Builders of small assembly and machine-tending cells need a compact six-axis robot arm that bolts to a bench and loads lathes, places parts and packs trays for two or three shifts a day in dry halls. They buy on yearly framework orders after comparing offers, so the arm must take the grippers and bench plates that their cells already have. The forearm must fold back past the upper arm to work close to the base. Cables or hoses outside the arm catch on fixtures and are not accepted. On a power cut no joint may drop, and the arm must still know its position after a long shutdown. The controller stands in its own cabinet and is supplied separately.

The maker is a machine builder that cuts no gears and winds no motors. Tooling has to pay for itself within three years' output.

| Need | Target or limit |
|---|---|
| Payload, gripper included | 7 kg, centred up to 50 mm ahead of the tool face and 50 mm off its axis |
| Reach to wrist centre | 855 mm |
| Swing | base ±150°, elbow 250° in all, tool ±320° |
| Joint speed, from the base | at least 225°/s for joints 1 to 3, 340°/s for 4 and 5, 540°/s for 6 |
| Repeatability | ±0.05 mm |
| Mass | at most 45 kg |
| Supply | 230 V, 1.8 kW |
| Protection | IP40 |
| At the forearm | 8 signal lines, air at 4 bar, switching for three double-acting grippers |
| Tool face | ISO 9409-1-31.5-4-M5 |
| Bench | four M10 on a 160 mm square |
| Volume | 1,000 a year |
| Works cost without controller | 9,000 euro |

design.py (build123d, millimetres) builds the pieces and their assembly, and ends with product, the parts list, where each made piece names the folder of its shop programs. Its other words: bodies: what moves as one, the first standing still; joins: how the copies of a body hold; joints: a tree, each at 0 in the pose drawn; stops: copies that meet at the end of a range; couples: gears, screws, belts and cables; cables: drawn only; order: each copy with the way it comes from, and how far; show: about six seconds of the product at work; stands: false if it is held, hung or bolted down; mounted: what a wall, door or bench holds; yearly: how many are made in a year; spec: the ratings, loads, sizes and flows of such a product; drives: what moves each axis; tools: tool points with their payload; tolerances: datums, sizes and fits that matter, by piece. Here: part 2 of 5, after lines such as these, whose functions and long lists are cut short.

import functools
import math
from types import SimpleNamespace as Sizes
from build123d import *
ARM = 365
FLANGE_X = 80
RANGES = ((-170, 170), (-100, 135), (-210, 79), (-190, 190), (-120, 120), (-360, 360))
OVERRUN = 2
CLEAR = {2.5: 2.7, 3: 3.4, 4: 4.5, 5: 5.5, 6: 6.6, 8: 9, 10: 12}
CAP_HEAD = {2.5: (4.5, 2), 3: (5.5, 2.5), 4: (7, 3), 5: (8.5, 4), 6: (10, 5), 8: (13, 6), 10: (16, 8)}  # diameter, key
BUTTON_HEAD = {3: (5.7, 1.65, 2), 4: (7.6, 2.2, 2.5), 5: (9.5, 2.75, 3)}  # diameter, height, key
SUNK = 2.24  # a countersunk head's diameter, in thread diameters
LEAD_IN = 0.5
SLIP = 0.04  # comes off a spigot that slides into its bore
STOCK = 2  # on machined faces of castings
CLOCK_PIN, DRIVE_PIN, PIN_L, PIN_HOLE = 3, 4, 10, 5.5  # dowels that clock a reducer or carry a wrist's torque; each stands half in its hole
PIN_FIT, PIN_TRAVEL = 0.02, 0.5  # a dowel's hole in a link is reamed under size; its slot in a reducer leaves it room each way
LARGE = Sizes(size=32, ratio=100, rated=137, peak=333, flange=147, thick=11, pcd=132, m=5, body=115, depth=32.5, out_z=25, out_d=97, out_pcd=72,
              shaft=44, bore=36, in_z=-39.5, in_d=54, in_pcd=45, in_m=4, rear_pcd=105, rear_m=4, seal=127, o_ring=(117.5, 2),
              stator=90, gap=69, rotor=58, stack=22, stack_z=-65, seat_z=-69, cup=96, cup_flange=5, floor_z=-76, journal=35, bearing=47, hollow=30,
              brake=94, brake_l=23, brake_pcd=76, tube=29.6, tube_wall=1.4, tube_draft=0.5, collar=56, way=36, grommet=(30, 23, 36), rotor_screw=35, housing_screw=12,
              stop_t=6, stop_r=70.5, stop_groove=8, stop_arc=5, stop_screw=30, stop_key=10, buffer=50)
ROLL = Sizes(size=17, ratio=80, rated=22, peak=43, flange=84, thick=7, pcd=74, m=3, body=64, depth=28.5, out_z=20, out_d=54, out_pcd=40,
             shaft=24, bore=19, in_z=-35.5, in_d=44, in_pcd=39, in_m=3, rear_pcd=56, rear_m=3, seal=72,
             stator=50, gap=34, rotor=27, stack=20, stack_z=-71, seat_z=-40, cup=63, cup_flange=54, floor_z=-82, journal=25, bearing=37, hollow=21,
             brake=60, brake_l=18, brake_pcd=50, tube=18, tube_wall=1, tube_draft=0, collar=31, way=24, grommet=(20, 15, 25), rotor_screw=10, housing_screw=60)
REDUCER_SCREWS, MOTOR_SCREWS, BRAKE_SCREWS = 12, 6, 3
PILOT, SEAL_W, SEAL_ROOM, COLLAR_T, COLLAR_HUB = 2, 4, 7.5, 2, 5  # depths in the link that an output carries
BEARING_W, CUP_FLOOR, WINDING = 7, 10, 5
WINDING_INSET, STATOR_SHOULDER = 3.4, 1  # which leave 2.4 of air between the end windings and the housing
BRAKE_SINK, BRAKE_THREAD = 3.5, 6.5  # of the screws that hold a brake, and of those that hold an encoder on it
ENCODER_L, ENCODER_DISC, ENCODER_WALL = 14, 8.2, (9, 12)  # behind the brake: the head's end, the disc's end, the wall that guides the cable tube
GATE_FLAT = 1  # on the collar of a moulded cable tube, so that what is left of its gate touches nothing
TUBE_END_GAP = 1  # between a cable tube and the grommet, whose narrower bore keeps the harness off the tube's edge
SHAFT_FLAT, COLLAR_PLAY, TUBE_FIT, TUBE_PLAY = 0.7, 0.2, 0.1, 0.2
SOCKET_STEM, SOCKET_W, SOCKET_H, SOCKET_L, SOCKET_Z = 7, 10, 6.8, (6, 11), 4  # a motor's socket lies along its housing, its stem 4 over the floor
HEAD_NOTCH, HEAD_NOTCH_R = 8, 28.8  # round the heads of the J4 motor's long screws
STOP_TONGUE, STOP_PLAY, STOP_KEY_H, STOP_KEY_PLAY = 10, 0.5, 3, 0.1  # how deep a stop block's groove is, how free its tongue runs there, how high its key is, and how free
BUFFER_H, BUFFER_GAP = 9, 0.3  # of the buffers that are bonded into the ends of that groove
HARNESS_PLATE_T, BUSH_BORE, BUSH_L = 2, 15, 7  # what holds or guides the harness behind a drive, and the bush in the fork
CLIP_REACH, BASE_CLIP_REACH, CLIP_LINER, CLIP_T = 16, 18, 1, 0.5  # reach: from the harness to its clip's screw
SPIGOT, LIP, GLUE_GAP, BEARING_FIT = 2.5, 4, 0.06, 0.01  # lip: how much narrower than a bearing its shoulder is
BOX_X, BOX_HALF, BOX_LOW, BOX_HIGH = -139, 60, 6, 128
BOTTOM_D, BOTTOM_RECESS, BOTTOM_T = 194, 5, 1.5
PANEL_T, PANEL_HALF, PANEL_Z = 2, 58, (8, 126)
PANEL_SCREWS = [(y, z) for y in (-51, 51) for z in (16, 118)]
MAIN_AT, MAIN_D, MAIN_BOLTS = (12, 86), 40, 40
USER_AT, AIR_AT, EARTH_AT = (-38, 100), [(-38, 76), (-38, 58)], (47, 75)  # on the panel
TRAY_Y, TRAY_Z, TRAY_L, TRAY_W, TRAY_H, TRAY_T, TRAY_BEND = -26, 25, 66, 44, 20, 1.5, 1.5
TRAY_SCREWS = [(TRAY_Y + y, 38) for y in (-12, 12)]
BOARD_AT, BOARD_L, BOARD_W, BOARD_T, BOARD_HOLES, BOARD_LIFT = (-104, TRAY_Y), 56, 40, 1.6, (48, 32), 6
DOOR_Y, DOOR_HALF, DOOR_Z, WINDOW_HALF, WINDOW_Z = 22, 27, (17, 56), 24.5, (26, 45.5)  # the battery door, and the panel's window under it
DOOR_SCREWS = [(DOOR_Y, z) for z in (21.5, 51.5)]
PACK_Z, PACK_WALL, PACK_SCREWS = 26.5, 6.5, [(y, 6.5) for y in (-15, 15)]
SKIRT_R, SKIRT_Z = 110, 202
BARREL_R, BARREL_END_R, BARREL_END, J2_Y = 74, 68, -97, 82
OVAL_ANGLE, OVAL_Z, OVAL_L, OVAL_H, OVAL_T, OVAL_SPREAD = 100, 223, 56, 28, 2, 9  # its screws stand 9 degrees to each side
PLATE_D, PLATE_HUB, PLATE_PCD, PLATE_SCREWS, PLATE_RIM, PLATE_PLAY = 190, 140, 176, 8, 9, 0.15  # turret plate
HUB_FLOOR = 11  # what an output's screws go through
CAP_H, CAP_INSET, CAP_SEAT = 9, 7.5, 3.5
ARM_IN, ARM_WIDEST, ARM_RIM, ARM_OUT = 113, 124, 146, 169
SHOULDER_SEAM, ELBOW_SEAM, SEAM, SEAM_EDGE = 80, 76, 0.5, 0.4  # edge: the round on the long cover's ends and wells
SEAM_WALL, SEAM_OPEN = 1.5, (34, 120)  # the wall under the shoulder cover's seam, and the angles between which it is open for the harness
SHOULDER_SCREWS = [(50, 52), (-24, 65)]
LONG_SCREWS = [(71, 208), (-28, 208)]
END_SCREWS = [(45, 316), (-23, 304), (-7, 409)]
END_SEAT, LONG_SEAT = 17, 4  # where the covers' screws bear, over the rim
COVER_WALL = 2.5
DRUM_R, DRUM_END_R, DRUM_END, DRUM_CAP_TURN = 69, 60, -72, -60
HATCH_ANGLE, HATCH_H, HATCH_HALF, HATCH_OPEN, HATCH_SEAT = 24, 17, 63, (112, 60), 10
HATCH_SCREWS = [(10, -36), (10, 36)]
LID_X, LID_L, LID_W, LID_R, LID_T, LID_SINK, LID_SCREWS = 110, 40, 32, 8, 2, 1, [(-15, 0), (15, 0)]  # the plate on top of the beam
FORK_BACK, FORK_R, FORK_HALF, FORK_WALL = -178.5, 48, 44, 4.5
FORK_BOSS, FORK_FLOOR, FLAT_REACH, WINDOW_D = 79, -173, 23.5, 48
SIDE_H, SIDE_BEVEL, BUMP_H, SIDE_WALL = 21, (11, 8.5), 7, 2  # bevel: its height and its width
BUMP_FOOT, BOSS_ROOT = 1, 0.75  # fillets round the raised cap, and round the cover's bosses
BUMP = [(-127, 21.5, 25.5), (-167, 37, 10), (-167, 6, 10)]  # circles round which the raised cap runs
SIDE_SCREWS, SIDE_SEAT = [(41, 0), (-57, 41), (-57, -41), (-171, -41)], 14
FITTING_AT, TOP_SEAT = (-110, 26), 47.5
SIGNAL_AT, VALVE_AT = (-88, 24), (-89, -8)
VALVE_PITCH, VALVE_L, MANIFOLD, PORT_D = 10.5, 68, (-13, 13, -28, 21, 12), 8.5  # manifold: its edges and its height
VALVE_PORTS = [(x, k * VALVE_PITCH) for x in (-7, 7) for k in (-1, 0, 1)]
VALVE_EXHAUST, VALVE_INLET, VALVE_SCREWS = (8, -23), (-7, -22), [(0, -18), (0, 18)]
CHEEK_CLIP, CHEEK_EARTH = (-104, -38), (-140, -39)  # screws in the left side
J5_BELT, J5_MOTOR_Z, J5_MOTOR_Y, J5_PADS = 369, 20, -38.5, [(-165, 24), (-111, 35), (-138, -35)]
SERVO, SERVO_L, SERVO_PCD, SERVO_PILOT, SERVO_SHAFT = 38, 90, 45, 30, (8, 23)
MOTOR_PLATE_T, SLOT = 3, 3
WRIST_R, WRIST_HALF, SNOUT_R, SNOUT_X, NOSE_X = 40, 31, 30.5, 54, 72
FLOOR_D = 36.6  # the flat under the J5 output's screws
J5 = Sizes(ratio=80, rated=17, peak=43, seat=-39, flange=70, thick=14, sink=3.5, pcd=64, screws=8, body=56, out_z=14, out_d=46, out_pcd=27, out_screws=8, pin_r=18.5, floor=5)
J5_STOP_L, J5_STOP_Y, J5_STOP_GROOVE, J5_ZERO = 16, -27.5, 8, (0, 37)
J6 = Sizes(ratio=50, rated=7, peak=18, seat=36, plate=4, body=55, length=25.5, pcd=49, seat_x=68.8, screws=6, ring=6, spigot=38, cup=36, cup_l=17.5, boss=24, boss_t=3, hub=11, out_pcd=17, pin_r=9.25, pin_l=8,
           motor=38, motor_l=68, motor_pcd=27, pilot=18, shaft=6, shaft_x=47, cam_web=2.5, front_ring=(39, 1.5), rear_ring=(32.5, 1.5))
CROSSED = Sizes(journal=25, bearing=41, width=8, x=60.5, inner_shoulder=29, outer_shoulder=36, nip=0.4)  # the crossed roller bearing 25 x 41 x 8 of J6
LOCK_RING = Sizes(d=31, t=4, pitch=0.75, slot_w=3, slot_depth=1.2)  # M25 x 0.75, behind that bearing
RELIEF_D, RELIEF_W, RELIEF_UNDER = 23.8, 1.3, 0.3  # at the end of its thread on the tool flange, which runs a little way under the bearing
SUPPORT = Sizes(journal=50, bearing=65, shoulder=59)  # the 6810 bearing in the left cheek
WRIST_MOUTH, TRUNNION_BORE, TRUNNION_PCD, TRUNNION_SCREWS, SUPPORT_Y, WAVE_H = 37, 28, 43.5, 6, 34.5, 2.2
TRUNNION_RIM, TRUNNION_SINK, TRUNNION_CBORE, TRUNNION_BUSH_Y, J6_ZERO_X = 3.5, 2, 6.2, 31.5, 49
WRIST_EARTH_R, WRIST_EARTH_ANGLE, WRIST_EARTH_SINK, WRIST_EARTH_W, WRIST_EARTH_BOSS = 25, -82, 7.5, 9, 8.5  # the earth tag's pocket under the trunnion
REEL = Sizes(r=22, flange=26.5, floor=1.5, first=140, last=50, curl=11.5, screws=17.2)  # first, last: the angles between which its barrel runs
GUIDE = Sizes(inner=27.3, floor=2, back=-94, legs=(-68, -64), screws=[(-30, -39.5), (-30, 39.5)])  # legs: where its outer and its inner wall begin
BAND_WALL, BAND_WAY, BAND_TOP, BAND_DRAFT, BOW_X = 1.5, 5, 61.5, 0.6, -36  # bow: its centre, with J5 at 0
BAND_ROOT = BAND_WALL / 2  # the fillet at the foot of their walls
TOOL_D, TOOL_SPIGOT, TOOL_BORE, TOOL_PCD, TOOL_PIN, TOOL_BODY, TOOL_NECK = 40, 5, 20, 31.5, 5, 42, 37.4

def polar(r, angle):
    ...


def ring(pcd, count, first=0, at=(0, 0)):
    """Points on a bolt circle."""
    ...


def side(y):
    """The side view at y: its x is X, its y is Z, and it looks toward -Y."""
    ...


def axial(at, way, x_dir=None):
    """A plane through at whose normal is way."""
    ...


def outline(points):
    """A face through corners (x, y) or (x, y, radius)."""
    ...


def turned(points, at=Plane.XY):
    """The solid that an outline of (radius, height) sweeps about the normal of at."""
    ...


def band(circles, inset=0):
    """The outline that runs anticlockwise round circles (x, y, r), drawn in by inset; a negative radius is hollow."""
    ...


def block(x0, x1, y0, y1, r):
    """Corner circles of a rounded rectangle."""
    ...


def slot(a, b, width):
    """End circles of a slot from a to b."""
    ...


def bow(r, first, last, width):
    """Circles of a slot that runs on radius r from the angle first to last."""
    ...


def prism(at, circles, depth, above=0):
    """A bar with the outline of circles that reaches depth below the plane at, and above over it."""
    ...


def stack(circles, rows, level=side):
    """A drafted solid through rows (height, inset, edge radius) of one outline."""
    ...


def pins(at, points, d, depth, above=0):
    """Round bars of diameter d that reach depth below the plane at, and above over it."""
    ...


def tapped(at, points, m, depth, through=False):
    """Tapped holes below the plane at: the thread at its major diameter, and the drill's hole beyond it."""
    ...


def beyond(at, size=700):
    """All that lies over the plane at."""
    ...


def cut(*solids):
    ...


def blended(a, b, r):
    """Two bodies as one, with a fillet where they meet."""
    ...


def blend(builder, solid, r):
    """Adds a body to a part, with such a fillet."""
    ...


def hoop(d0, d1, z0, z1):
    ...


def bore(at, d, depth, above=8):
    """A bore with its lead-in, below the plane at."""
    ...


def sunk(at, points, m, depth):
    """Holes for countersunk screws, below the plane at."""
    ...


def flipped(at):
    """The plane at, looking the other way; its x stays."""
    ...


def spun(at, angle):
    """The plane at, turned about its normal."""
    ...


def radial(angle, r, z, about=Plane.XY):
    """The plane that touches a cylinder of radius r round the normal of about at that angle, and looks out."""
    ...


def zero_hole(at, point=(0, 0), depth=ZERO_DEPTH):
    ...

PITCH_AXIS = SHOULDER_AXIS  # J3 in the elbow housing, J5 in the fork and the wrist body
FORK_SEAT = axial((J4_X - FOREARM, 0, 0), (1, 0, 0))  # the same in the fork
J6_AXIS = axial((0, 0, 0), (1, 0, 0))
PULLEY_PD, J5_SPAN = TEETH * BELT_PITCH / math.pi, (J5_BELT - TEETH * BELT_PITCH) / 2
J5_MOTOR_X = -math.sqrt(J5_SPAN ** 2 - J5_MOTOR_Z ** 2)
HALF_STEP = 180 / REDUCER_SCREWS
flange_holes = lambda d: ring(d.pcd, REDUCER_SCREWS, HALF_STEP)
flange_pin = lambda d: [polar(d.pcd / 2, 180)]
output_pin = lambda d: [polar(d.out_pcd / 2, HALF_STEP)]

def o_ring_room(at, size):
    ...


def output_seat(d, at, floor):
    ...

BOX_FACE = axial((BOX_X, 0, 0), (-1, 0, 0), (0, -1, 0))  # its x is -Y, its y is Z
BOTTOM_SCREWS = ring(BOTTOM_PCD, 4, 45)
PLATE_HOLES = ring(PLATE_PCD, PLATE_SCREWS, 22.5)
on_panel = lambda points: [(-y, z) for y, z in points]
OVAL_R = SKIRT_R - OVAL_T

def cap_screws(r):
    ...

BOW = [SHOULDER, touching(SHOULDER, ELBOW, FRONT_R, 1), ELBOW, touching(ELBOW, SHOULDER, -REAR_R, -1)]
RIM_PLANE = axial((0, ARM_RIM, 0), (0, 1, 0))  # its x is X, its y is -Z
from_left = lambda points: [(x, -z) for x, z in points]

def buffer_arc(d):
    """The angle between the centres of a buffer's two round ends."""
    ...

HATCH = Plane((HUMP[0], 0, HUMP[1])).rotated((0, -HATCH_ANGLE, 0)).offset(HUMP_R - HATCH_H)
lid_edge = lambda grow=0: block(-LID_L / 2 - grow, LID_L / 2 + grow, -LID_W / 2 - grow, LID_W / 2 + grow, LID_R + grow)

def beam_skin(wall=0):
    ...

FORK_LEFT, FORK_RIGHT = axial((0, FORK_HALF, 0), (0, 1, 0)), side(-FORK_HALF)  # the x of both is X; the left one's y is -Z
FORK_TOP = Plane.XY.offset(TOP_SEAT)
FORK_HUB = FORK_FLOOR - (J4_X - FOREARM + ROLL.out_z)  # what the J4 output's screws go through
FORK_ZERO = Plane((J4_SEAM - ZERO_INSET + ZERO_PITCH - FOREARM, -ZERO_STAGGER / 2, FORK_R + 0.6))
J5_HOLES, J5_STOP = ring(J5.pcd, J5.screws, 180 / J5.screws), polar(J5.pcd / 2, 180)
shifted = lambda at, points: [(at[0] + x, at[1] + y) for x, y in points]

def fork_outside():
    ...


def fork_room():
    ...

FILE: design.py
def make_fork():
    rear = flipped(axial((FORK_BACK, 0, 0), (1, 0, 0)))
    with BuildPart() as fork:
        add(fork_outside())
        cut(fork_room())
        cut(beyond(FORK_LEFT), beyond(FORK_RIGHT), rear * hoop(FORK_BOSS, 200, 0, 30), beyond(flipped(FORK_SEAT.offset(ROLL.out_z - SEAL_ROOM))))
        cut(*output_seat(ROLL, FORK_SEAT, FORK_HUB))
        with BuildSketch(FORK_LEFT):  # flat under the heads of the J4 screws
            with Locations((FORK_FLOOR + 10, 0)):
                SlotOverall(70, 20, rotation=90)
        extrude(amount=-FORK_HALF - FLAT_REACH, mode=Mode.SUBTRACT)
        cut(bore(FORK_LEFT, SUPPORT.bearing, FORK_HALF - SUPPORT_Y), *pins(FORK_LEFT, [(0, 0)], SUPPORT.shoulder, 13))
        cut(*pins(FORK_RIGHT, [(0, 0)], J5.flange + 1, FORK_HALF + J5.seat), bore(side(J5.seat), J5.body, 8, 1))
        cut(*tapped(side(J5.seat), J5_HOLES, 3, 8, True), *pins(side(J5.seat), [J5_STOP], DRIVE_PIN - PIN_FIT, 8))
        cut(*tapped(FORK_LEFT, from_left([CHEEK_CLIP]), 5, 9.5), *tapped(FORK_LEFT, from_left([CHEEK_EARTH]), 4, 9.5), *tapped(FORK_LEFT, from_left(GUIDE.screws), 3, 7.5))
        cut(zero_hole(FORK_ZERO), zero_hole(FORK_LEFT, *from_left([J5_ZERO]), 13))
        cut(*pins(side(J5_MOTOR_Y), J5_PADS, 12, 0, 4), *tapped(side(J5_MOTOR_Y), J5_PADS, 4, 9, True))
        cut(*tapped(FORK_LEFT, from_left(SIDE_SCREWS), 3, 7.5), *tapped(FORK_RIGHT, from_left(SIDE_SCREWS), 3, 7.5))
        cut(*pins(FORK_TOP, [FITTING_AT], 18, 0, 3), *pins(FORK_TOP, [SIGNAL_AT], 22, 0, 3), *pins(FORK_TOP, shifted(VALVE_AT, VALVE_SCREWS), 8, 0, 3))
        cut(*pins(FORK_TOP, [FITTING_AT], 12, 5), *pins(FORK_TOP, [SIGNAL_AT], 16, 5))  # M12 x 1 and M16 x 1.5
        cut(*pins(FORK_TOP, shifted(VALVE_AT, VALVE_SCREWS), CLEAR[3], 5), *pins(FORK_TOP, shifted(VALVE_AT, [*VALVE_PORTS, VALVE_EXHAUST]), PORT_D, 5, 3))
    return fork.part


WRIST_LEFT, WRIST_RIGHT = axial((0, WRIST_HALF, 0), (0, 1, 0)), side(-WRIST_HALF)
WRIST_FLOOR = J5.seat + J5.out_z + J5.floor
J5_OUT_HOLES, J5_PIN = ring(J5.out_pcd, J5.out_screws), polar(J5.pin_r, 180 + 180 / J5.out_screws)
J5_END = RANGES[4][1] + OVERRUN - math.degrees((J5_STOP_GROOVE - DRIVE_PIN) / J5.pcd)  # half the arc of the groove that the stop pin runs in
J6_HOLES, TRUNNION_HOLES, MOTOR_ROOM = ring(J6.pcd, J6.screws, 30), ring(TRUNNION_PCD, TRUNNION_SCREWS), 16
WRIST_EARTH = spun(axial((0, WRIST_HALF - WRIST_EARTH_SINK, -WRIST_EARTH_R), (0, 1, 0)), WRIST_EARTH_ANGLE)  # its x is the way that the wire leaves
WRIST_ZERO = Plane((J6_ZERO_X, 0, SNOUT_R))


@functools.cache
def wrist_outside():
    half = WRIST_HALF + 6
    with BuildPart() as wrist:
        add(turned([(0, -half), (WRIST_R, -half), (WRIST_R, half), (0, half)], PITCH_AXIS))
        blend(wrist, turned([(0, 0), (SNOUT_R, 0), (SNOUT_R, SNOUT_X + 6), (0, SNOUT_X + 6)], J6_AXIS), 2)
    return wrist.part


@functools.cache
def wrist_room():
    r, boss, near = WRIST_R - 4.5, WRIST_MOUTH / 2 - STOCK, WRIST_HALF - 10
    with BuildPart() as room:
        add(turned([(0, WRIST_FLOOR + 1.5), (16, WRIST_FLOOR + 1.5), (18, WRIST_FLOOR - 0.5), (22, WRIST_FLOOR - 0.5), (25, WRIST_FLOOR - 2), (r, WRIST_FLOOR - 2, 3), (r, WRIST_HALF - 5, 3),
                    (boss + 12, WRIST_HALF - 5), (boss + 9.5, near), (boss, near), (boss, WRIST_HALF + 24), (0, WRIST_HALF + 24)], PITCH_AXIS))
        cut(beyond(J6_AXIS.offset(J6.seat - 13)), prism(WRIST_EARTH, slot((-1, 0), (-9, 0), 13), WRIST_EARTH_BOSS, WRIST_EARTH_SINK))
        add(turned([(0, J6.seat - MOTOR_ROOM), (J6.motor / 2 - 1, J6.seat - MOTOR_ROOM), (J6.motor / 2 - 1, J6.seat + STOCK), (J6.body / 2 - STOCK, J6.seat + STOCK), (J6.body / 2 - STOCK, SNOUT_X + 24), (0, SNOUT_X + 24)], J6_AXIS))
    return room.part


def make_wrist_body():
    snout, floor = J6_AXIS.offset(SNOUT_X), PITCH_AXIS.offset(WRIST_FLOOR)
    with BuildPart() as wrist:
        add(wrist_outside())
        cut(wrist_room())
        cut(beyond(WRIST_LEFT), beyond(WRIST_RIGHT), beyond(snout))
        cut(bore(snout, J6.body, SNOUT_X - J6.seat), *pins(J6_AXIS.offset(J6.seat), [(0, 0)], J6.motor + 2, MOTOR_ROOM, 1))
        cut(*tapped(J6_AXIS.offset(J6.seat), J6_HOLES, 3, 9))
        cut(bore(WRIST_LEFT, WRIST_MOUTH, 11), *pins(floor, [(0, 0)], FLOOR_D, 0, 3))
        cut(*tapped(WRIST_LEFT, TRUNNION_HOLES, 3, 6.8), zero_hole(WRIST_LEFT, *from_left([J5_ZERO])))
        cut(prism(WRIST_EARTH, slot((0, 0), (WRIST_EARTH_W + 2, 0), WRIST_EARTH_W), 0, WRIST_EARTH_SINK), *tapped(WRIST_EARTH, [(0, 0)], 4, WRIST_EARTH_BOSS, True))
        cut(zero_hole(WRIST_ZERO), *sunk(floor, J5_OUT_HOLES, 4, J5.floor))
        out = J5.seat + J5.out_z
        cut(*pins(WRIST_RIGHT, [(0, 0)], J5.body + 2, WRIST_HALF + out - PILOT), bore(side(out - PILOT), J5.out_d, PILOT, 1))
        cut(prism(WRIST_RIGHT, bow(J5.pcd / 2, 180 - J5_END, 180 + J5_END, J5_STOP_GROOVE), WRIST_HALF + out - PILOT, 1))
        cut(*pins(PITCH_AXIS.offset(out), [J5_PIN], DRIVE_PIN - PIN_FIT, 0, J5.floor + 1))
    return wrist.part


# ---- Moulded covers. Each is a form with wells for its screws, less the room under it with its bosses and holes.

def cover(outer, room, rim, screws, m, seat):
    """Form, room and holes of a cover that lies on the plane rim; its screws bear at seat over the rim."""
    well, hole = BUTTON_HEAD[m][0] / 2 + 0.5, CLEAR[m] / 2
    places = [Plane(rim.from_local_coords((x, y, 0)), rim.x_dir, rim.z_dir) for x, y in screws]
    wells = [turned([(0, seat), (well, seat), (well + 0.6, seat + 30), (0, seat + 30)], at) for at in places]
    bosses = [turned([(0, -2), (well + 1.5 - seat / 20, -2), (well + 1.7, seat), (well + 2.4, seat + 30), (0, seat + 30)], at) for at in places]
    holes = [turned([(0, -1), (hole + (seat + 1) / 80, -1), (hole, seat), (0, seat)], at) for at in places]
    return outer.cut(*wells), room.cut(*bosses), holes


def hollowed(form, room, holes):
    with BuildPart() as shell:
        add(form)
        cut(room, *holes)
    return shell.part


def arm_cover_bodies():
    w = COVER_WALL
    return (stack(BOW, [(ARM_RIM, 7, 0), (ARM_OUT - 3, 16, 13), (ARM_OUT, 40, 0)]),
            stack(BOW, [(ARM_RIM - 1, 6.55 + 1.1 * w, 0), (ARM_OUT - 3 - 0.92 * w, 16 + 0.68 * w, 13 - w), (ARM_OUT - w, 40.2, 0)]))


def seam(z, r, hand):
    """The drafted cylinder along which an end cover (hand = 1) or the long cover (hand = -1) ends."""
    return turned([(0, -5), (r - hand * (SEAM / 2 - 0.06), -5), (r - hand * (SEAM / 2 + 0.36), 30), (0, 30)], axial((0, ARM_RIM, z), (0, 1, 0)))


def seam_opening():
    """The drafted gap in the wall under the shoulder cover's seam."""
    corners = [(0, 0, 3), *((*polar(2 * SHOULDER_SEAM, angle), 3) for angle in SEAM_OPEN)]
    return stack(corners, [(ARM_RIM - 5, 0, 0), (ARM_RIM + 30, 2.5, 0)])


def shoulder_cover():
    """Its seam crosses the side walls at a slant, so a wall closes it there, and leaves no feather edge."""
    form, room = (body & seam(0, SHOULDER_SEAM, 1) for body in arm_cover_bodies())
    ends = room.cut(seam(0, SHOULDER_SEAM - SEAM_WALL, 1), seam_opening())
    return cover(form, room - ends, RIM_PLANE, from_left(SHOULDER_SCREWS), 4, END_SEAT)


def elbow_end_cover():
    return cover(*(body & seam(ARM, ELBOW_SEAM, 1) for body in arm_cover_bodies()), RIM_PLANE, from_left(END_SCREWS), 4, END_SEAT)


def long_cover():
    """Its ends and wells cross the sloping sides at a slant; their edges are rounded, so that no feather edge is left."""
    ends, bodies = (seam(0, SHOULDER_SEAM, -1), seam(ARM, ELBOW_SEAM, -1)), arm_cover_bodies()
    form, room, holes = cover(*(body.cut(*ends) for body in bodies), RIM_PLANE, from_left(LONG_SCREWS), 4, LONG_SEAT)
    form, skin = form.solid(), bodies[0].shell()
    slanted = [e for e in new_edges(bodies[0], combined=form) if (e @ 0.5).Y > ARM_RIM + 0.1 and skin.distance_to(e @ 0.5) < 1e-3]
    return form.fillet(SEAM_EDGE, slanted), room, holes


def round_cap(r):
    def dome(w):
        return turned([(0, -bool(w)), (r - w, -bool(w)), (r - w - 0.5, CAP_H - 2.5 - w, 5 - w), (r / 2, CAP_H - w, 200), (0, CAP_H - w)])
    return cover(dome(0), dome(SIDE_WALL), Plane.XY, cap_screws(r), 4, CAP_SEAT)


def elbow_top_cover():
    def lens(wall, half, low):
        ends = stack(block(-half, half, -70, 70, 2), [(low, 0, 0), (30, 1.5, 0)], Plane.XY.offset)
        return HATCH.to_local_coords(beam_skin(wall)) & ends
    return cover(lens(0, HATCH_HALF - SEAM, 0), lens(COVER_WALL, HATCH_HALF - 6, -1), Plane.XY, HATCH_SCREWS, 3, HATCH_SEAT)


def forearm_cover():
    r, corner, (high, wide) = FORK_R - 0.4, 12, SIDE_BEVEL

    def skin(w):
        top, back = FORK_HALF + SIDE_H - w, FORK_BACK + corner
        plate = stack([(0, 0, r), (back, r - corner, corner), (back, corner - r, corner)], [(FORK_HALF - bool(w), w, 0), (top - high + 0.65 * w, 0.3 + w, 6 - w), (top, wide + 0.5 * w, 4 - w)])
        cap = stack(BUMP, [(FORK_HALF + 2, w + 0.8, 0), (top - 1, w + 1.6, 4 - w), (top + BUMP_H, 5.5 + 0.6 * w, 3.5 - w)])  # the raised cap lies over the J5 motor's plugs
        return blended(plate, cap, BUMP_FOOT + w)
    ribs = [stack(slot((x, z), (x + 8 * (z == 0), 1.2 * z), 7), [(FORK_HALF - 2, 0, 0), (FORK_HALF + SIDE_SEAT - 2, -0.3, 0)]) for x, z in SIDE_SCREWS[:3]]  # tie the bosses to the wall
    inside = skin(SIDE_WALL)
    form, room, holes = cover(skin(0), inside.cut(*ribs), FORK_LEFT, from_left(SIDE_SCREWS), 3, SIDE_SEAT)
    roots = [e for e in new_edges(inside, combined=room.solid()) if (e @ 0.5).Y > FORK_HALF - 0.9]
    return form, room.solid().fillet(BOSS_ROOT, roots), holes


def make_shoulder_cover():
    return hollowed(*shoulder_cover())


def make_long_cover():
    return hollowed(*long_cover())


def make_elbow_end_cover():
    return hollowed(*elbow_end_cover())


def make_turret_cap():
    return hollowed(*round_cap(BARREL_END_R))


def make_elbow_cap():
    return hollowed(*round_cap(DRUM_END_R))


def make_elbow_top_cover():
    return hollowed(*elbow_top_cover())


def make_forearm_cover():
    return hollowed(*forearm_cover())


def tube_radii(d, z):
    """Inner and outer radius of a cable tube."""
    r = d.tube / 2 - (d.out_z - z) * math.tan(math.radians(d.tube_draft))
    return r - d.tube_wall, r


def tube_end(d):
    """A cable tube ends inside the rear wall of its drive's encoder, which guides it."""
    return brake_z(d)[1] - ENCODER_WALL[1] + TUBE_END_GAP


def make_large_cable_tube():
    """Keeps the harness off the spinning shaft."""
    d, end = LARGE, tube_end(LARGE)
    (inner, outer), (end_inner, end_outer), top = tube_radii(d, d.out_z), tube_radii(d, end), d.out_z + COLLAR_T
    with BuildPart() as tube:
        add(turned([(end_inner, end), (end_outer, end), (outer, d.out_z, 0.6), (d.collar / 2 - 0.1, d.out_z), (d.collar / 2, top), (tube_radii(d, top)[0], top, 2)]))
        cut(flat_on(d.collar, d.out_z, top, GATE_FLAT))
    return tube.part


def make_stop_buffer(d):
    """Hard polyurethane, 70 Shore D, bonded into an end of the stop's groove."""
    with BuildPart() as buffer:
        add(stack(bow(d.stop_r, 0, buffer_arc(d), d.stop_groove - BUFFER_GAP), [(-BUFFER_H, 0, 0), (0, 0.08, 0.5)], Plane.XY.offset))
    return buffer.part


TRUNNION_HEAD = SUPPORT_Y + WAVE_H + BEARING_W
TRUNNION_TOP = TRUNNION_HEAD + TRUNNION_RIM
REEL_SCREWS = [polar(REEL.screws, angle) for angle in (210, 330)]
CURL_AT, GUIDE_WAY = polar(REEL.r - REEL.curl, REEL.last), GUIDE.inner + BAND_WALL + BAND_WAY / 2


def fence(circles, foot):
    """A drafted wall of the reel or the guide."""
    return stack(circles, [(foot, 0, 0), (BAND_TOP, (BAND_TOP - foot) * math.tan(math.radians(BAND_DRAFT)), 0)])


def feet(builder, floor):
    """The edges in which those walls meet the floor at that height."""
    walls = [face for face in builder.faces() if face.bounding_box().max.Y > BAND_TOP - 0.1]
    return [e for wall in walls for e in wall.edges() if abs((e @ 0.5).Y - floor) < 1e-4]


def make_cable_reel():
    """Turns with the wrist. The band lies on its barrel, and curls in between two walls to the trunnion's bore."""
    half, about_curl = BAND_WALL / 2, lambda circles: [(x + CURL_AT[0], y + CURL_AT[1], r) for x, y, r in circles]
    barrel = [(*polar(REEL.r - half, REEL.first), half), (0, 0, REEL.r),
              *about_curl([(0, 0, REEL.curl), (*polar(REEL.curl - half, REEL.last + 70), half), (0, 0, BAND_WALL - REEL.curl)]), (0, 0, BAND_WALL - REEL.r)]
    with BuildPart() as reel:
        with BuildSketch(side(TRUNNION_TOP)):
            Circle(REEL.flange)
            Circle(TRUNNION_BORE / 2, mode=Mode.SUBTRACT)
            with Locations(*REEL_SCREWS):
                Circle(CLEAR[3] / 2, mode=Mode.SUBTRACT)
        extrude(amount=-REEL.floor)
        add([fence(circles, TRUNNION_TOP) for circles in (barrel, about_curl(bow(REEL.curl + BAND_WAY + half, REEL.last + 58, REEL.last + 90, BAND_WALL)))])
        fillet(feet(reel, TRUNNION_TOP + REEL.floor), BAND_ROOT)
        cut(*pins(side(TRUNNION_TOP + REEL.floor), REEL_SCREWS, BUTTON_HEAD[3][0] + 0.4, 2 * BAND_ROOT))  # the screws' heads lie clear of the fillet
    return reel.part


def make_cable_guide():
    """Lies on the left cheek. The band comes in still between its two walls."""
    half, outer, inner = BAND_WALL / 2, GUIDE_WAY + (BAND_WAY + BAND_WALL) / 2, GUIDE.inner + BAND_WALL / 2
    hook = lambda r, low, high: [(low, -r, half), (0, 0, r + half), (high, r, half), (0, 0, half - r)]
    walls = [fence(hook(outer, GUIDE.legs[0], GUIDE.legs[0]), FORK_HALF), fence(hook(inner, GUIDE.legs[1], -2), FORK_HALF)]
    with BuildPart() as guide:
        add([prism(FORK_LEFT, block(GUIDE.back - 5, FORK_R, -FORK_R, FORK_R, 5), 0, GUIDE.floor), *walls])
        fillet(feet(guide, FORK_HALF + GUIDE.floor), BAND_ROOT)
        with BuildSketch(side(FORK_HALF)):  # the floor's outline, which trims the fillets
            add(Face(band([(0, 0, outer), (GUIDE.back + 12, outer - 12, 12), (GUIDE.back + 12, 12 - outer, 12)])))
            with Locations(*[(x, z - math.copysign(3, z)) for x, z in GUIDE.screws]):
                SlotOverall(15, 9, rotation=90)
            Circle(GUIDE.inner + 0.3, mode=Mode.SUBTRACT)
            with Locations(*GUIDE.screws):
                Circle(CLEAR[3] / 2, mode=Mode.SUBTRACT)
        extrude(amount=-GUIDE.floor - 2 * BAND_ROOT, mode=Mode.INTERSECT)
        add(walls)
    return guide.part

# ---- Turned pieces

def make_turret_plate():
    """Carries the turret on the J1 output."""
    low, top = LARGE.out_z - SEAL_ROOM, LARGE.out_z + HUB_FLOOR
    rim, hub = top - PLATE_RIM, PLATE_HUB / 2
    with BuildPart() as plate:
        r = (PLATE_D - PLATE_PLAY) / 2
        add(turned([(0, low), (hub, low), (hub, rim), (r, rim), (r, top - LEAD_IN), (r - LEAD_IN, top), (0, top)]))
        cut(*output_seat(LARGE, Plane.XY, HUB_FLOOR))
        cut(*pins(Plane.XY.offset(top), PLATE_HOLES, CLEAR[6], PLATE_RIM))
    return plate.part


def collar_bores(d):
    """Diameter and floor of the tube's seat and of the mouth, from the collar's flange."""
    top = d.out_z + COLLAR_T + COLLAR_HUB
    return [(d.tube - TUBE_FIT, top - 2), (d.tube - 2 * d.tube_wall, top)]


def make_tube_collar(d):
    """Pressed on a drawn cable tube, whose edge it keeps off the harness, and shut in between the output and the link."""
    ((seat, floor), (mouth, top)), hub = collar_bores(d), (d.way - 1) / 2
    with BuildPart() as collar:
        add(turned([(0, d.out_z), (d.collar / 2, d.out_z), (d.collar / 2, d.out_z + COLLAR_T), (hub, d.out_z + COLLAR_T), (hub, top), (0, top)]))
        cut(bore(flipped(Plane.XY.offset(d.out_z)), seat, floor - d.out_z), bore(Plane.XY.offset(top), mouth, top - floor))
    return collar.part


def tube_span(d):
    return tube_end(d), collar_bores(d)[0][1]


def make_drawn_cable_tube(d):
    """Where the shaft is narrow, a thin drawn tube leaves the harness its room."""
    inner, outer = tube_radii(d, 0)
    with BuildPart() as tube:
        add(hoop(2 * inner, 2 * outer, *tube_span(d)))
    return tube.part


def stop_plate(d):
    """Radius and width of a stop block's plate, which fills the rim of the reducer's flange."""
    inner, outer = d.body / 2 + 0.7, d.stop_r + d.stop_groove / 2 - STOP_PLAY
    return (inner + outer) / 2, outer - inner


stop_screws = lambda d: [flange_holes(d)[0], flange_holes(d)[-1]]
stop_outline = lambda d: bow(stop_plate(d)[0], -HALF_STEP - 1, HALF_STEP + 1, stop_plate(d)[1])
tongue_outline = lambda d: bow(d.stop_r, -d.stop_arc, d.stop_arc, d.stop_groove - 2 * STOP_PLAY)
tongue_top = lambda d: d.out_z - SEAL_ROOM + STOP_TONGUE - STOP_PLAY


def make_stop_block(d):
    """Its tongue runs in the groove of the upper arm's hub. A key takes the blow into the reducer's flange, and two of the flange's screws hold it down."""
    top = Plane.XY.offset(d.thick + d.stop_t)
    with BuildPart() as stop:
        with BuildSketch(top):
            add(Face(band(stop_outline(d))))
        extrude(amount=-d.stop_t)
        with BuildSketch(top):
            add(Face(band(tongue_outline(d))))
        extrude(amount=tongue_top(d) - top.origin.Z)
        with BuildSketch(Plane.XY.offset(d.thick)):
            add(Face(band(stop_outline(d))))
            Rectangle(2 * d.flange, d.stop_key - STOP_KEY_PLAY, mode=Mode.INTERSECT)
        extrude(amount=-STOP_KEY_H)
        cut(*sunk(top, stop_screws(d), d.m, d.stop_t))
    return stop.part


def housing_bores(d):
    """Diameter and floor of each step in a motor's housing, from its mouth; the bearing's seat runs through, and centres the brake too."""
    return [(d.stator, d.stack_z), (d.stator - 2 * STATOR_SHOULDER, d.floor_z), (d.bearing, d.floor_z - CUP_FLOOR)]


def rear_face(d):
    return flipped(Plane.XY.offset(d.floor_z - CUP_FLOOR))


def brake_z(d):
    """The brake's front, the encoder's front and its rear."""
    front = d.floor_z - CUP_FLOOR
    return front, front - d.brake_l, front - d.brake_l - ENCODER_L


def socket_plane(d):
    return axial((d.cup / 2, 0, d.floor_z + SOCKET_Z), (1, 0, 0))


rear_holes = lambda d: ring(d.rear_pcd, MOTOR_SCREWS, 30)
input_holes = lambda d: ring(d.in_pcd, MOTOR_SCREWS)
brake_holes = lambda d: ring(d.brake_pcd, BRAKE_SCREWS)
encoder_holes = lambda d: ring(d.brake_pcd, BRAKE_SCREWS, 60)
HEAD_NOTCHES = ring(2 * HEAD_NOTCH_R, MOTOR_SCREWS, 30)


def make_motor_housing(d):
    """Centres on the reducer's spigot, and holds the stator and the rear bearing. J4's has no room for a flange, and is screwed through its wall."""
    mouth, seat, end = -d.depth, -d.depth - d.cup_flange, d.floor_z - CUP_FLOOR
    with BuildPart() as housing:
        add(pins(Plane.XY.offset(mouth), [(0, 0)], d.cup, mouth - end) + pins(Plane.XY.offset(mouth), [(0, 0)], d.body - 1, d.cup_flange))
        top = mouth
        for size, floor in housing_bores(d):
            cut(bore(Plane.XY.offset(top), size, top - floor, 0.1) if size == d.stator else pins(Plane.XY.offset(top), [(0, 0)], size, top - floor)[0])
            top = floor
        cut(bore(rear_face(d), d.bearing, 1))
        cut(*pins(Plane.XY.offset(mouth), rear_holes(d), CLEAR[d.rear_m], d.cup_flange))
        if d is ROLL:
            cut(*pins(Plane.XY.offset(seat), HEAD_NOTCHES, HEAD_NOTCH, seat - end))
        cut(*tapped(rear_face(d), brake_holes(d), 3, BRAKE_THREAD), *pins(socket_plane(d), [(0, 0)], SOCKET_STEM, (d.cup - d.stator) / 2 + 3, 1))
    return housing.part


def shaft_steps(d):
    """Diameter and end of each step of a rotor shaft, from the reducer on; at J4 the screws' flange is wider than the rotor."""
    shoulder, seat = (d.rotor + 2, d.stack_z + d.stack), d.rotor - GLUE_GAP
    front = [(d.in_d + 4, d.seat_z), shoulder, (seat, d.floor_z)] if d is ROLL else [shoulder, (seat, d.seat_z), (d.journal + 2.5, d.floor_z)]
    return [*front, (d.journal + BEARING_FIT, d.floor_z - BEARING_W - 1), (d.journal - SLIP, brake_z(d)[1] - ENCODER_DISC)]


def make_rotor_shaft(d):
    """Hollow."""
    top, points = d.in_z + PILOT, []
    for size, end in shaft_steps(d):
        points += [(size / 2, top), (size / 2, end)]
        top = end
    with BuildPart() as shaft:
        add(turned([(d.hollow / 2, d.in_z + PILOT), *points[:-1], (size / 2, end + 0.3), (size / 2 - 0.3, end), (d.hollow / 2, end)]))
        cut(bore(Plane.XY.offset(d.in_z + PILOT), d.in_d, PILOT))
        cut(*pins(Plane.XY.offset(d.in_z), input_holes(d), CLEAR[d.in_m], d.in_z - d.seat_z))
        with BuildSketch(rear_face(d)):
            with Locations((d.journal / 2 - SHAFT_FLAT, 0)):
                Rectangle(5, 20, align=(Align.MIN, Align.CENTER))
        extrude(amount=40, mode=Mode.SUBTRACT)
    return shaft.part


TRUNNION_SIDE = [(d / 2, y) for d, y in ((SUPPORT.journal - SLIP - 2 * LEAD_IN, WRIST_HALF), (SUPPORT.journal - SLIP, WRIST_HALF + LEAD_IN), (SUPPORT.journal - SLIP, TRUNNION_HEAD),
                                         (SUPPORT.journal + 3, TRUNNION_HEAD), (SUPPORT.journal + 3, TRUNNION_TOP))]
TRUNNION_MOUTH = [(TRUNNION_BORE / 2 + LEAD_IN, TRUNNION_TOP), (TRUNNION_BORE / 2, TRUNNION_TOP - LEAD_IN)]


def make_trunnion():
    """Its head holds the bearing against the wave washer. The bearing centres it before it is screwed to the wrist body, so it can't bind the reducer.
    The plugs of the J6 motor, and a finger, pass its bore."""
    top = Plane.XY.offset(TRUNNION_TOP)
    with BuildPart() as trunnion:
        add(turned([(TRUNNION_BORE / 2, WRIST_HALF), *TRUNNION_SIDE, *TRUNNION_MOUTH]))
        cut(*pins(top, TRUNNION_HOLES, CLEAR[3], TRUNNION_TOP - WRIST_HALF), *pins(top, TRUNNION_HOLES, TRUNNION_CBORE, TRUNNION_SINK))
        cut(*tapped(top, from_left(REEL_SCREWS), 3, 7.5))
    return trunnion.part


J6_MOTOR_HOLES = ring(J6.motor_pcd, 4, 45)
J6_BACK, J6_REAR = J6.seat + J6.plate, J6.seat - J6.motor_l
J6_FRONT, J6_CUP_END, CROSSED_FRONT = J6_BACK + J6.length, J6_BACK + J6.cup_l, CROSSED.x + CROSSED.width


def make_wrist_motor_plate():
    """Joins the J6 motor to its reducer."""
    front, r = Plane.XY.offset(J6.seat + J6.plate), (J6.body - SLIP) / 2
    with BuildPart() as plate:
        add(turned([(J6.pilot / 2, J6.seat), (r - LEAD_IN, J6.seat), (r, J6.seat + LEAD_IN), (r, J6.seat + J6.plate), (J6.pilot / 2, J6.seat + J6.plate)]))
        cut(*pins(front, J6_HOLES, CLEAR[3], J6.plate), *sunk(front, J6_MOTOR_HOLES, 3, J6.plate))
        cut(o_ring_room(front, J6.front_ring), o_ring_room(flipped(Plane.XY.offset(J6.seat)), J6.rear_ring))
    return plate.part


GEAR_BACK = J6_BACK + J6.ring
GEAR_BORES = [(J6.spigot, J6_CUP_END + 0.5), (CROSSED.outer_shoulder, CROSSED.x), (CROSSED.bearing, J6_FRONT)]  # diameter and front end of each


def make_gear_housing():
    """Centres on the J6 reducer's ring, makes room for its cup, and seats the crossed roller bearing. Its joint with the ring takes flange sealant."""
    r, front = (J6.body - SLIP) / 2, Plane.XY.offset(J6_FRONT)
    with BuildPart() as housing:
        add(turned([(CROSSED.outer_shoulder / 2, GEAR_BACK), (r - LEAD_IN, GEAR_BACK), (r, GEAR_BACK + LEAD_IN), (r, J6_FRONT), (CROSSED.outer_shoulder / 2, J6_FRONT)]))
        cut(bore(flipped(Plane.XY.offset(GEAR_BACK)), J6.spigot, GEAR_BORES[0][1] - GEAR_BACK), bore(front, CROSSED.bearing, J6_FRONT - CROSSED.x))
        cut(*pins(front, J6_HOLES, CLEAR[3], J6_FRONT - GEAR_BACK))
    return housing.part


NOSE_BORE, NOSE_LOW = TOOL_NECK + 0.6, SNOUT_X + 0.3
NOSE = [(SNOUT_R, NOSE_LOW), (SNOUT_R, NOSE_X - 8), (SNOUT_R - 2, NOSE_X)]
NOSE_BORES = [(J6.body + 0.3, J6_FRONT + CROSSED.nip), (CROSSED.bearing, CROSSED_FRONT)]


def make_nose_cap():
    """Centres on the outer ring of the J6 bearing, and presses it shut."""
    with BuildPart() as nose:
        add(turned([(NOSE_BORE / 2, NOSE_LOW), *NOSE, (NOSE_BORE / 2, NOSE_X)]))
        for mouth, (d, floor) in zip((NOSE_LOW, NOSE_BORES[0][1]), NOSE_BORES):
            cut(bore(flipped(Plane.XY.offset(mouth)), d, floor - mouth))
        cut(*pins(Plane.XY.offset(NOSE_X), J6_HOLES, 6, NOSE_X - J6.seat_x), *pins(Plane.XY.offset(NOSE_X), J6_HOLES, CLEAR[3], NOSE_X - J6_FRONT))
    return nose.part


TOOL_FACE, TOOL_SEAT, TOOL_BACK = Plane.XY.offset(FLANGE_X), flipped(Plane.XY.offset(J6_CUP_END)), J6_CUP_END - SPIGOT
TOOL_THREADS, TOOL_PIN_AT, CUP_SCREWS, J6_PIN = ring(TOOL_PCD, 4, 45), (0, TOOL_PCD / 2), ring(J6.out_pcd, J6.screws), (0, -J6.pin_r)
TOOL_PILOT, TOOL_JOURNAL, TOOL_COLLAR = (J6.hub - SLIP) / 2, (CROSSED.journal + BEARING_FIT) / 2, NOSE_X + 0.5
LOCK_R, LOCK_BACK, THREAD_END, JOURNAL_START = CROSSED.journal / 2, CROSSED.x - LOCK_RING.t, CROSSED.x + RELIEF_UNDER, CROSSED.x + RELIEF_UNDER + RELIEF_W
TOOL_REAR = [(TOOL_PILOT - 0.3, TOOL_BACK), (TOOL_PILOT, TOOL_BACK + 0.3), (TOOL_PILOT, J6_CUP_END), (LOCK_R - LEAD_IN, J6_CUP_END), (LOCK_R, J6_CUP_END + LEAD_IN), (LOCK_R, THREAD_END),
             (TOOL_JOURNAL, JOURNAL_START), (TOOL_JOURNAL, CROSSED_FRONT),
             (CROSSED.inner_shoulder / 2, CROSSED_FRONT), (CROSSED.inner_shoulder / 2, CROSSED_FRONT + 0.5), (TOOL_NECK / 2, CROSSED_FRONT + 0.5), (TOOL_NECK / 2, TOOL_COLLAR), (TOOL_BODY / 2, TOOL_COLLAR)]
TOOL_FRONT = [(TOOL_BODY / 2, FLANGE_X - TOOL_SPIGOT), (TOOL_D / 2, FLANGE_X - TOOL_SPIGOT), (TOOL_D / 2, FLANGE_X - LEAD_IN), (TOOL_D / 2 - LEAD_IN, FLANGE_X)]


def make_tool_flange():
    """Its face is ISO 9409-1-31.5-4-M5: spigot 40 h8, bore 20 H7, pin hole 5 H7. Its journal runs in the J6 bearing and carries the reducer's cup"""
    with BuildPart() as flange:
        add(turned([(0, TOOL_BACK), *TOOL_REAR, *TOOL_FRONT, (0, FLANGE_X)]))
        cut(bore(TOOL_FACE, TOOL_BORE, TOOL_SPIGOT), hoop(RELIEF_D, CROSSED.inner_shoulder, THREAD_END, JOURNAL_START))
        cut(*tapped(TOOL_FACE, TOOL_THREADS, 5, 6), *pins(TOOL_FACE, [TOOL_PIN_AT], TOOL_PIN, 5))
        cut(*tapped(TOOL_SEAT, CUP_SCREWS, 4, 8.5), *pins(TOOL_SEAT, from_left([J6_PIN]), CLOCK_PIN - PIN_FIT, PIN_HOLE + 0.5))
    return flange.part


def make_lock_ring():
    """Clamps the inner ring of the J6 bearing against the tool flange's shoulder. It is set with thread lock, to 20 N m, by a socket with four pegs."""
    with BuildPart() as nut:
        add(hoop(2 * LOCK_R, LOCK_RING.d, LOCK_BACK, CROSSED.x))
        with BuildSketch(Plane.XY.offset(LOCK_BACK)):
            with PolarLocations(LOCK_R, 4):
                Rectangle(LOCK_R, LOCK_RING.slot_w)
        extrude(amount=LOCK_RING.slot_depth, mode=Mode.SUBTRACT)
    return nut.part


# ---- Sheet pieces. A flat is its outline and its holes, each as the circles that it runs round.

def round_holes(points, d):
    return [[(x, y, d / 2)] for x, y in points]


def slots(points, d, way):
    """Slots for tightening a belt."""
    return [slot((x - way[0] * SLOT / 2, y - way[1] * SLOT / 2), (x + way[0] * SLOT / 2, y + way[1] * SLOT / 2), d) for x, y in points]


def flat(edge, holes, thickness):
    with BuildPart() as sheet:
        with BuildSketch():
            for circles, mode in [(edge, Mode.ADD), *((hole, Mode.SUBTRACT) for hole in holes)]:
                if len(circles) == 1:
                    with Locations(circles[0][:2]):
                        Circle(circles[0][2], mode=mode)
                else:
                    add(Face(band(circles)), mode=mode)
        extrude(amount=thickness)
    return sheet.part


def servo_seat(at):
    return round_holes([at], SERVO_PILOT + 0.2) + round_holes(ring(SERVO_PCD, 4, 45, at), CLEAR[3])


CLINCH_HOLE = {3: 4.2, 4: 5.4}
MAIN_SCREWS = ring(MAIN_BOLTS * math.sqrt(2), 4, 45, MAIN_AT)
BOTTOM_FLAT = [(0, 0, BOTTOM_D / 2 - 0.5)], round_holes(BOTTOM_SCREWS, CLEAR[4])
PANEL_FLAT = (block(-PANEL_HALF, PANEL_HALF, *PANEL_Z, 6),
              round_holes(on_panel([*PANEL_SCREWS, *TRAY_SCREWS, EARTH_AT]), CLEAR[4]) + round_holes(on_panel(MAIN_SCREWS), CLEAR[3]) + round_holes(on_panel([MAIN_AT]), MAIN_D + 0.5)
              + round_holes(on_panel([USER_AT]), 16.3) + round_holes(on_panel(AIR_AT), 12.3)
              + round_holes(on_panel(DOOR_SCREWS), CLINCH_HOLE[3]) + [block(-DOOR_Y - WINDOW_HALF, WINDOW_HALF - DOOR_Y, *WINDOW_Z, 1)])
DOOR_HOLES = shifted((DOOR_Y, PACK_Z), PACK_SCREWS)
DOOR_FLAT = block(-DOOR_Y - DOOR_HALF, DOOR_HALF - DOOR_Y, *DOOR_Z, 6), round_holes(on_panel(DOOR_SCREWS + DOOR_HOLES), CLEAR[3])
LID_FLAT = lid_edge(), round_holes(LID_SCREWS, CLEAR[3])
J5_WAY = (J5_MOTOR_X / J5_SPAN, J5_MOTOR_Z / J5_SPAN)
J5_PLATE_FLAT = ([(J5_PADS[2][0], J5_PADS[2][1], 7), (J5_PADS[1][0], -5, 6), (J5_PADS[1][0], J5_PADS[1][1], 7), (J5_MOTOR_X - 17, J5_MOTOR_Z + 17, 5), (J5_PADS[0][0], J5_PADS[0][1], 7), (J5_MOTOR_X - 19, -4, 6)],
                 servo_seat((J5_MOTOR_X, J5_MOTOR_Z)) + slots(J5_PADS, CLEAR[4], J5_WAY))


def harness_flat(d):
    return [(x, y, 3.9) for x, y in encoder_holes(d)], round_holes(encoder_holes(d), CLEAR[3]) + round_holes([(0, 0)], d.grommet[0])


def make_harness_plate(d):
    """Holds the harness in a grommet where it leaves a drive, so that it twists along the tube and not at its plugs."""
    return flat(*harness_flat(d), HARNESS_PLATE_T)


def make_bottom_plate():
    return flat(*BOTTOM_FLAT, BOTTOM_T)


def make_connector_panel():
    return flat(*PANEL_FLAT, PANEL_T)


def make_battery_door():
    """Carries the cells' holder, and draws it out through the panel."""
    return flat(*DOOR_FLAT, PANEL_T)


def make_elbow_plate():
    return flat(*LID_FLAT, LID_T)


def make_j5_motor_plate():
    return flat(*J5_PLATE_FLAT, MOTOR_PLATE_T)


BOARD_SCREWS = [(sx * BOARD_HOLES[0] / 2, sy * BOARD_HOLES[1] / 2) for sx in (-1, 1) for sy in (-1, 1)]
POST_HOLES = shifted(BOARD_AT, BOARD_SCREWS)


def make_battery_tray():
    """Hangs on the connector panel, and carries the backup cells' board."""
    x0, x1, z1 = BOX_X, BOX_X + TRAY_L, TRAY_Z + TRAY_H
    with BuildPart() as tray:
        with BuildSketch(side(TRAY_Y + TRAY_W / 2)):
            add(outline([(x0, z1), (x0, TRAY_Z, TRAY_BEND + TRAY_T), (x1, TRAY_Z), (x1, TRAY_Z + TRAY_T), (x0 + TRAY_T, TRAY_Z + TRAY_T, TRAY_BEND), (x0 + TRAY_T, z1)]))
        extrude(amount=TRAY_W)
        cut(*pins(Plane.XY.offset(TRAY_Z), POST_HOLES, CLINCH_HOLE[3], 0, TRAY_T))
        cut(*pins(BOX_FACE, on_panel(TRAY_SCREWS), CLINCH_HOLE[4], TRAY_T))
    return tray.part


def make_oval_plate():
    """Rolled to the turret's skirt; it lies across +X."""
    with BuildPart() as plate:
        for reach in (OVAL_R - 10, SKIRT_R + 10):
            with BuildSketch(Plane.YZ.offset(reach)):
                Ellipse(OVAL_L / 2 * reach / OVAL_R, OVAL_H / 2)
        loft(ruled=True)
        add(hoop(2 * OVAL_R, 2 * SKIRT_R, -OVAL_H, OVAL_H).rotate(Axis.Z, 180), mode=Mode.INTERSECT)
        for angle in (-OVAL_SPREAD, OVAL_SPREAD):
            cut(*pins(radial(angle, SKIRT_R, 0), [(0, 0)], CLEAR[4], 4, 1))
    return plate.part


def make_junction_board():
    """Joins the encoder bus to the cells that keep the encoders' counts."""
    return flat(block(-BOARD_L / 2, BOARD_L / 2, -BOARD_W / 2, BOARD_W / 2, 2), round_holes(BOARD_SCREWS, 3.2), BOARD_T)


# ---- Standard parts

def hexagon(across, z0, z1):
    return Solid.extrude(Face(Wire.make_polygon([(*p, z0) for p in ring(across / math.cos(math.pi / 6), 6)])), (0, 0, z1 - z0))


def screw(m, length, head, key, depth):
    """A socket screw with the outline head, which ends at its top."""
    top = head[-1][1]
    with BuildPart() as body:
        add(turned([(0, -length), (0.4 * m, -length), (m / 2, 0.1 * m - length), *head, (0, top)]))
        cut(hexagon(key, top - depth, top))
    return body.part


@functools.cache
def make_cap_screw(m, length):
    r, key = CAP_HEAD[m][0] / 2, CAP_HEAD[m][1]
    return screw(m, length, [(m / 2, 0), (r, 0), (r, 0.9 * m), (r - 0.1 * m, m)], key, 0.55 * m)


@functools.cache
def make_button_screw(m, length):
    d, h, key = BUTTON_HEAD[m]
    return screw(m, length, [(m / 2, 0), (d / 2, 0), (d / 2, 0.15 * h), (0.42 * d, 0.62 * h, 0.3 * d), (0.26 * d, h)], key, 0.6 * h)


@functools.cache
def make_sunk_screw(m, length):
    return screw(m, length, [(m / 2, m * (1 - SUNK) / 2), (SUNK * m / 2, 0)], BUTTON_HEAD[m][2], 0.45 * m)


@functools.cache
def make_set_screw(m, length):
    return screw(m, length, [(m / 2, 0)], m / 2, 0.4 * length)


def make_ring(d0, d1, height):
    """A washer or a sleeve."""
    with BuildPart() as piece:
        add(hoop(d0, d1, 0, height))
    return piece.part


def ball_race(d, play=0):
    """The room that the balls of a bearing of the 68 series sweep."""
    return Solid.make_torus((d.journal + d.bearing) / 4 - 0.6, 1.6 + play, Plane.XY.offset(BEARING_W / 2))


def make_inner_ring(d):
    with BuildPart() as inner:
        add(hoop(d.journal, d.journal + 3.8, 0, BEARING_W))
        add(ball_race(d))
    return inner.part


def make_outer_ring(d):
    with BuildPart() as outer:
        add(hoop(d.journal + 4.3, d.bearing, 0, BEARING_W))
        cut(ball_race(d, 0.03))
    return outer.part


def roller_race(play=0):
    """The room that the rollers of the J6 bearing sweep."""
    r, z, half = (CROSSED.journal + CROSSED.bearing) / 4, CROSSED.width / 2, 2.1 + play
    return turned([(r - half, z), (r, z - half), (r + half, z), (r, z + half)])


def make_crossed_inner_ring():
    with BuildPart() as inner:
        add([hoop(CROSSED.journal, CROSSED.journal + 7, 0, CROSSED.width), roller_race()])
    return inner.part


def make_crossed_outer_ring():
    with BuildPart() as outer:
        add(hoop(CROSSED.bearing - 7, CROSSED.bearing, 0, CROSSED.width))
        cut(roller_race(0.03))
    return outer.part


def make_nut(m, across, height):
    with BuildPart() as nut:
        add(hexagon(across, 0, height))
        Hole(m / 2)
    return nut.part


def make_clinch_nut(m):
    body, height, shank = {3: (6.3, 1.5), 4: (7.9, 2)}[m] + (CLINCH_HOLE[m],)
    with BuildPart() as nut:
        add(turned([(m / 2, -0.9), (shank / 2, -0.9), (shank / 2, 0), (body / 2, 0), (body / 2, height), (m / 2, height)]))
    return nut.part


@functools.cache
def make_dowel(d, length=PIN_L):
    with BuildPart() as dowel:
        Cylinder(d / 2, length, align=(Align.CENTER, Align.CENTER, Align.MIN))
        chamfer(dowel.edges().filter_by(GeomType.CIRCLE), 0.1 * d)
    return dowel.part


def make_o_ring(size):
    inside, cord = size
    with BuildPart() as o_ring:
        Torus((inside + cord) / 2, cord / 2)
    return o_ring.part


def make_lip_seal(d):
    """Its rubber rim is tight in the link, and its lip on the reducer's body."""
    top, outer, inner = d.out_z - PILOT, d.seal / 2 + 0.15, d.body / 2 - 0.4
    with BuildPart() as seal:
        add(turned([(outer, top), (outer, top - SEAL_W), (outer - 1, top - SEAL_W), (outer - 1, top - 1), (inner + 1.9, top - 1), (inner + 1, top - 3.4), (inner, top - 2.8), (inner + 1.1, top)]))
    return seal.part


def make_wave_washer():
    def wave(r):
        return Edge.make_spline([(*polar(r, a), (WAVE_H - 0.6) / 2 * (1 + math.cos(math.radians(3 * a)))) for a in range(0, 360, 10)], periodic=True)
    with BuildPart() as washer:
        extrude(Face.make_surface_from_curves(wave(SUPPORT.shoulder / 2 + 0.2), wave(SUPPORT.bearing / 2 - 0.2)), amount=0.6, dir=(0, 0, 1))
    return washer.part


clip_high = lambda d: d / 2 + CLIP_LINER + CLIP_T  # of the cables over the clip's seat


def make_clip(d, reach=CLIP_REACH):
    """A P-clip; its screw stands at x = reach."""
    high = clip_high(d)
    with BuildPart() as clip:
        with BuildSketch(side(6)):
            with Locations((0, high)):
                Circle(high)
            Rectangle(reach + 6, 2 * CLIP_T, align=Align.MIN)
            with Locations((0, high)):
                Circle(high - CLIP_T, mode=Mode.SUBTRACT)
        extrude(amount=12)
        cut(*pins(Plane.XY, [(reach, 0)], 5.3, 0, 3))
    return clip.part


def make_clip_liner(d):
    with BuildPart() as liner:
        add(axial((0, 0, clip_high(d)), (0, 1, 0)) * hoop(d, d + 2 * CLIP_LINER, -6, 6))
    return liner.part


def make_blanking_grommet():
    """Shuts the window in the fork's front wall."""
    r = WINDOW_D / 2
    with BuildPart() as grommet:
        add(turned([(0, 1.5), (r + 2, 1.5), (r + 2.5, 0), (r, 0), (r, -5), (r + 0.7, -5), (r - 0.8, -7.5), (r - 2.5, -7.5), (r - 2.5, -0.5), (0, -0.5)]))
    return grommet.part


def make_grommet(d):
    hole, way, flange = (size / 2 for size in d.grommet)
    t = HARNESS_PLATE_T
    with BuildPart() as grommet:
        add(turned([(way, -2, 0.4), (flange, -2, 0.8), (flange, 0), (hole, 0), (hole, t), (flange, t), (flange, t + 2, 0.8), (way, t + 2, 0.4)]))
    return grommet.part


def make_ribbed(d, length, hole=0):
    """A rubber plug or bush for a hole of diameter d; a plug has a stalk to pull it by."""
    ribs = [point for z in (0.2 * length, 0.5 * length, 0.8 * length) for point in ((d / 2 - 0.1, z - 0.7), (d / 2 + 0.3, z - 0.5), (d / 2 - 0.1, z + 0.9))]
    middle = [(hole / 2, length, 1), (hole / 2, 0, 1)] if hole else [(0, length), (0, -8), (2, -8), (2, 0)]
    with BuildPart() as plug:
        add(turned([(d / 2 - 0.1, 0), *ribs, (d / 2 - 0.1, length), *middle]))
    return plug.part


TAG_T, TAG_L, TAG_TUBE, LOCK_T = 1.6, 14, 4.2, 0.9


def make_earth_tag():
    """Its wire leaves along +X."""
    with BuildPart() as tag:
        with BuildSketch():
            add(Face(band([(0, 0, 4), (TAG_L - 7, 0, 2)])))
            Circle(4.3 / 2, mode=Mode.SUBTRACT)
        extrude(amount=TAG_T)
        add(axial((TAG_L, 0, TAG_TUBE / 2 + 0.1), (1, 0, 0)) * hoop(2.6, TAG_TUBE, -7, 0))
    return tag.part


# ---- Reducers, motors, brakes and encoders
# The hollow reducers have their catalogue's sizes, and are ordered with a motor spigot, threads behind, two dowel slots, a keyway for the stop block or, at J4, a wider input flange.
# J6 has a component set, since no housed unit of its rating goes into the snout; its ring is ordered 55 across in place of the catalogue's 50.

OUT_DEPTH = {3: 8, 4: 10, 5: 10}  # of the threads in an output


def pin_slot(z, at, d, depth, outward=PIN_TRAVEL):
    """For a dowel of diameter d. It runs toward the axis, so the dowel only turns what the pilot centres."""
    r = math.hypot(*at)
    return prism(Plane.XY.offset(z), slot(*([c * (r + travel) / r for c in at] for travel in (-PIN_TRAVEL, outward)), d + SLIP / 2), depth)


def make_reducer_housing(d):
    r, spigot, top, mouth = (d.body - SLIP) / 2, (d.stator - SLIP) / 2, d.out_z - 3, min(d.in_d / 2 + 3, d.stator / 2 - 2)
    with BuildPart() as case:
        add(turned([(mouth, -d.depth - SPIGOT), (spigot, -d.depth - SPIGOT), (spigot, -d.depth), (r - 0.8, -d.depth), (r, 0.8 - d.depth), (r, 0), (d.flange / 2, 0), (d.flange / 2, d.thick),
                    (r, d.thick), (r, top - 0.5), (r - 0.5, top), (d.out_d / 2 + 0.4, top), (d.out_d / 2 + 0.4, 2), (d.shaft / 2 + 0.4, 2), (d.shaft / 2 + 0.4, -d.depth), (mouth, -d.depth)]))
        cut(*pins(Plane.XY, flange_holes(d), CLEAR[d.m], 0, d.thick), pin_slot(d.thick, *flange_pin(d), CLOCK_PIN, d.thick), *pins(Plane.XY.offset(-d.depth), rear_holes(d), d.rear_m, 0, 9))
        if d is not ROLL:
            half, floor = d.stop_key / 2, d.thick - STOP_KEY_H - 0.3
            with BuildSketch(Plane.YZ.offset(r + 0.2)):
                add(outline([(-half, floor), (half, floor), (half, d.thick - LEAD_IN), (half + LEAD_IN, d.thick), (-half - LEAD_IN, d.thick), (-half, d.thick - LEAD_IN)]))
            extrude(amount=d.flange / 2, mode=Mode.SUBTRACT)
    return case.part


def make_reducer_output(d):
    r = (d.out_d - SLIP) / 2
    with BuildPart() as output:
        add(turned([(d.shaft / 2 + 0.4, 2.3), (r, 2.3), (r, d.out_z - LEAD_IN), (r - LEAD_IN, d.out_z), (d.shaft / 2 + 0.4, d.out_z)]))
        cut(*pins(Plane.XY.offset(d.out_z), ring(d.out_pcd, REDUCER_SCREWS), d.m, OUT_DEPTH[d.m]), pin_slot(d.out_z, *output_pin(d), CLOCK_PIN, PIN_HOLE))
    return output.part


def make_reducer_input(d):
    r, neck = (d.in_d - SLIP) / 2, -d.depth - 0.4
    with BuildPart() as shaft:
        add(turned([(d.bore / 2, d.in_z), (r, d.in_z), (r, neck), (d.shaft / 2, neck), (d.shaft / 2, d.out_z - 1), (d.bore / 2, d.out_z - 1)]))
        cut(*pins(Plane.XY.offset(d.in_z), input_holes(d), d.in_m, 0, neck - d.in_z))
    return shaft.part


def coil_slots(d, play):
    """The bars of a stator's twelve slots."""
    r0, r1 = d.gap / 2 + 2.6, d.stator / 2 - 5
    return [prism(Plane.XY.offset(d.stack_z), slot(polar(r0, a), polar(r1, a), 3 + play), 1.5, d.stack + 1.5) for a in range(15, 360, 30)]


def make_stator(d):
    with BuildPart() as core:
        add(hoop(d.gap, d.stator - GLUE_GAP, d.stack_z, d.stack_z + d.stack))
        cut(*coil_slots(d, 0.06))
    return core.part
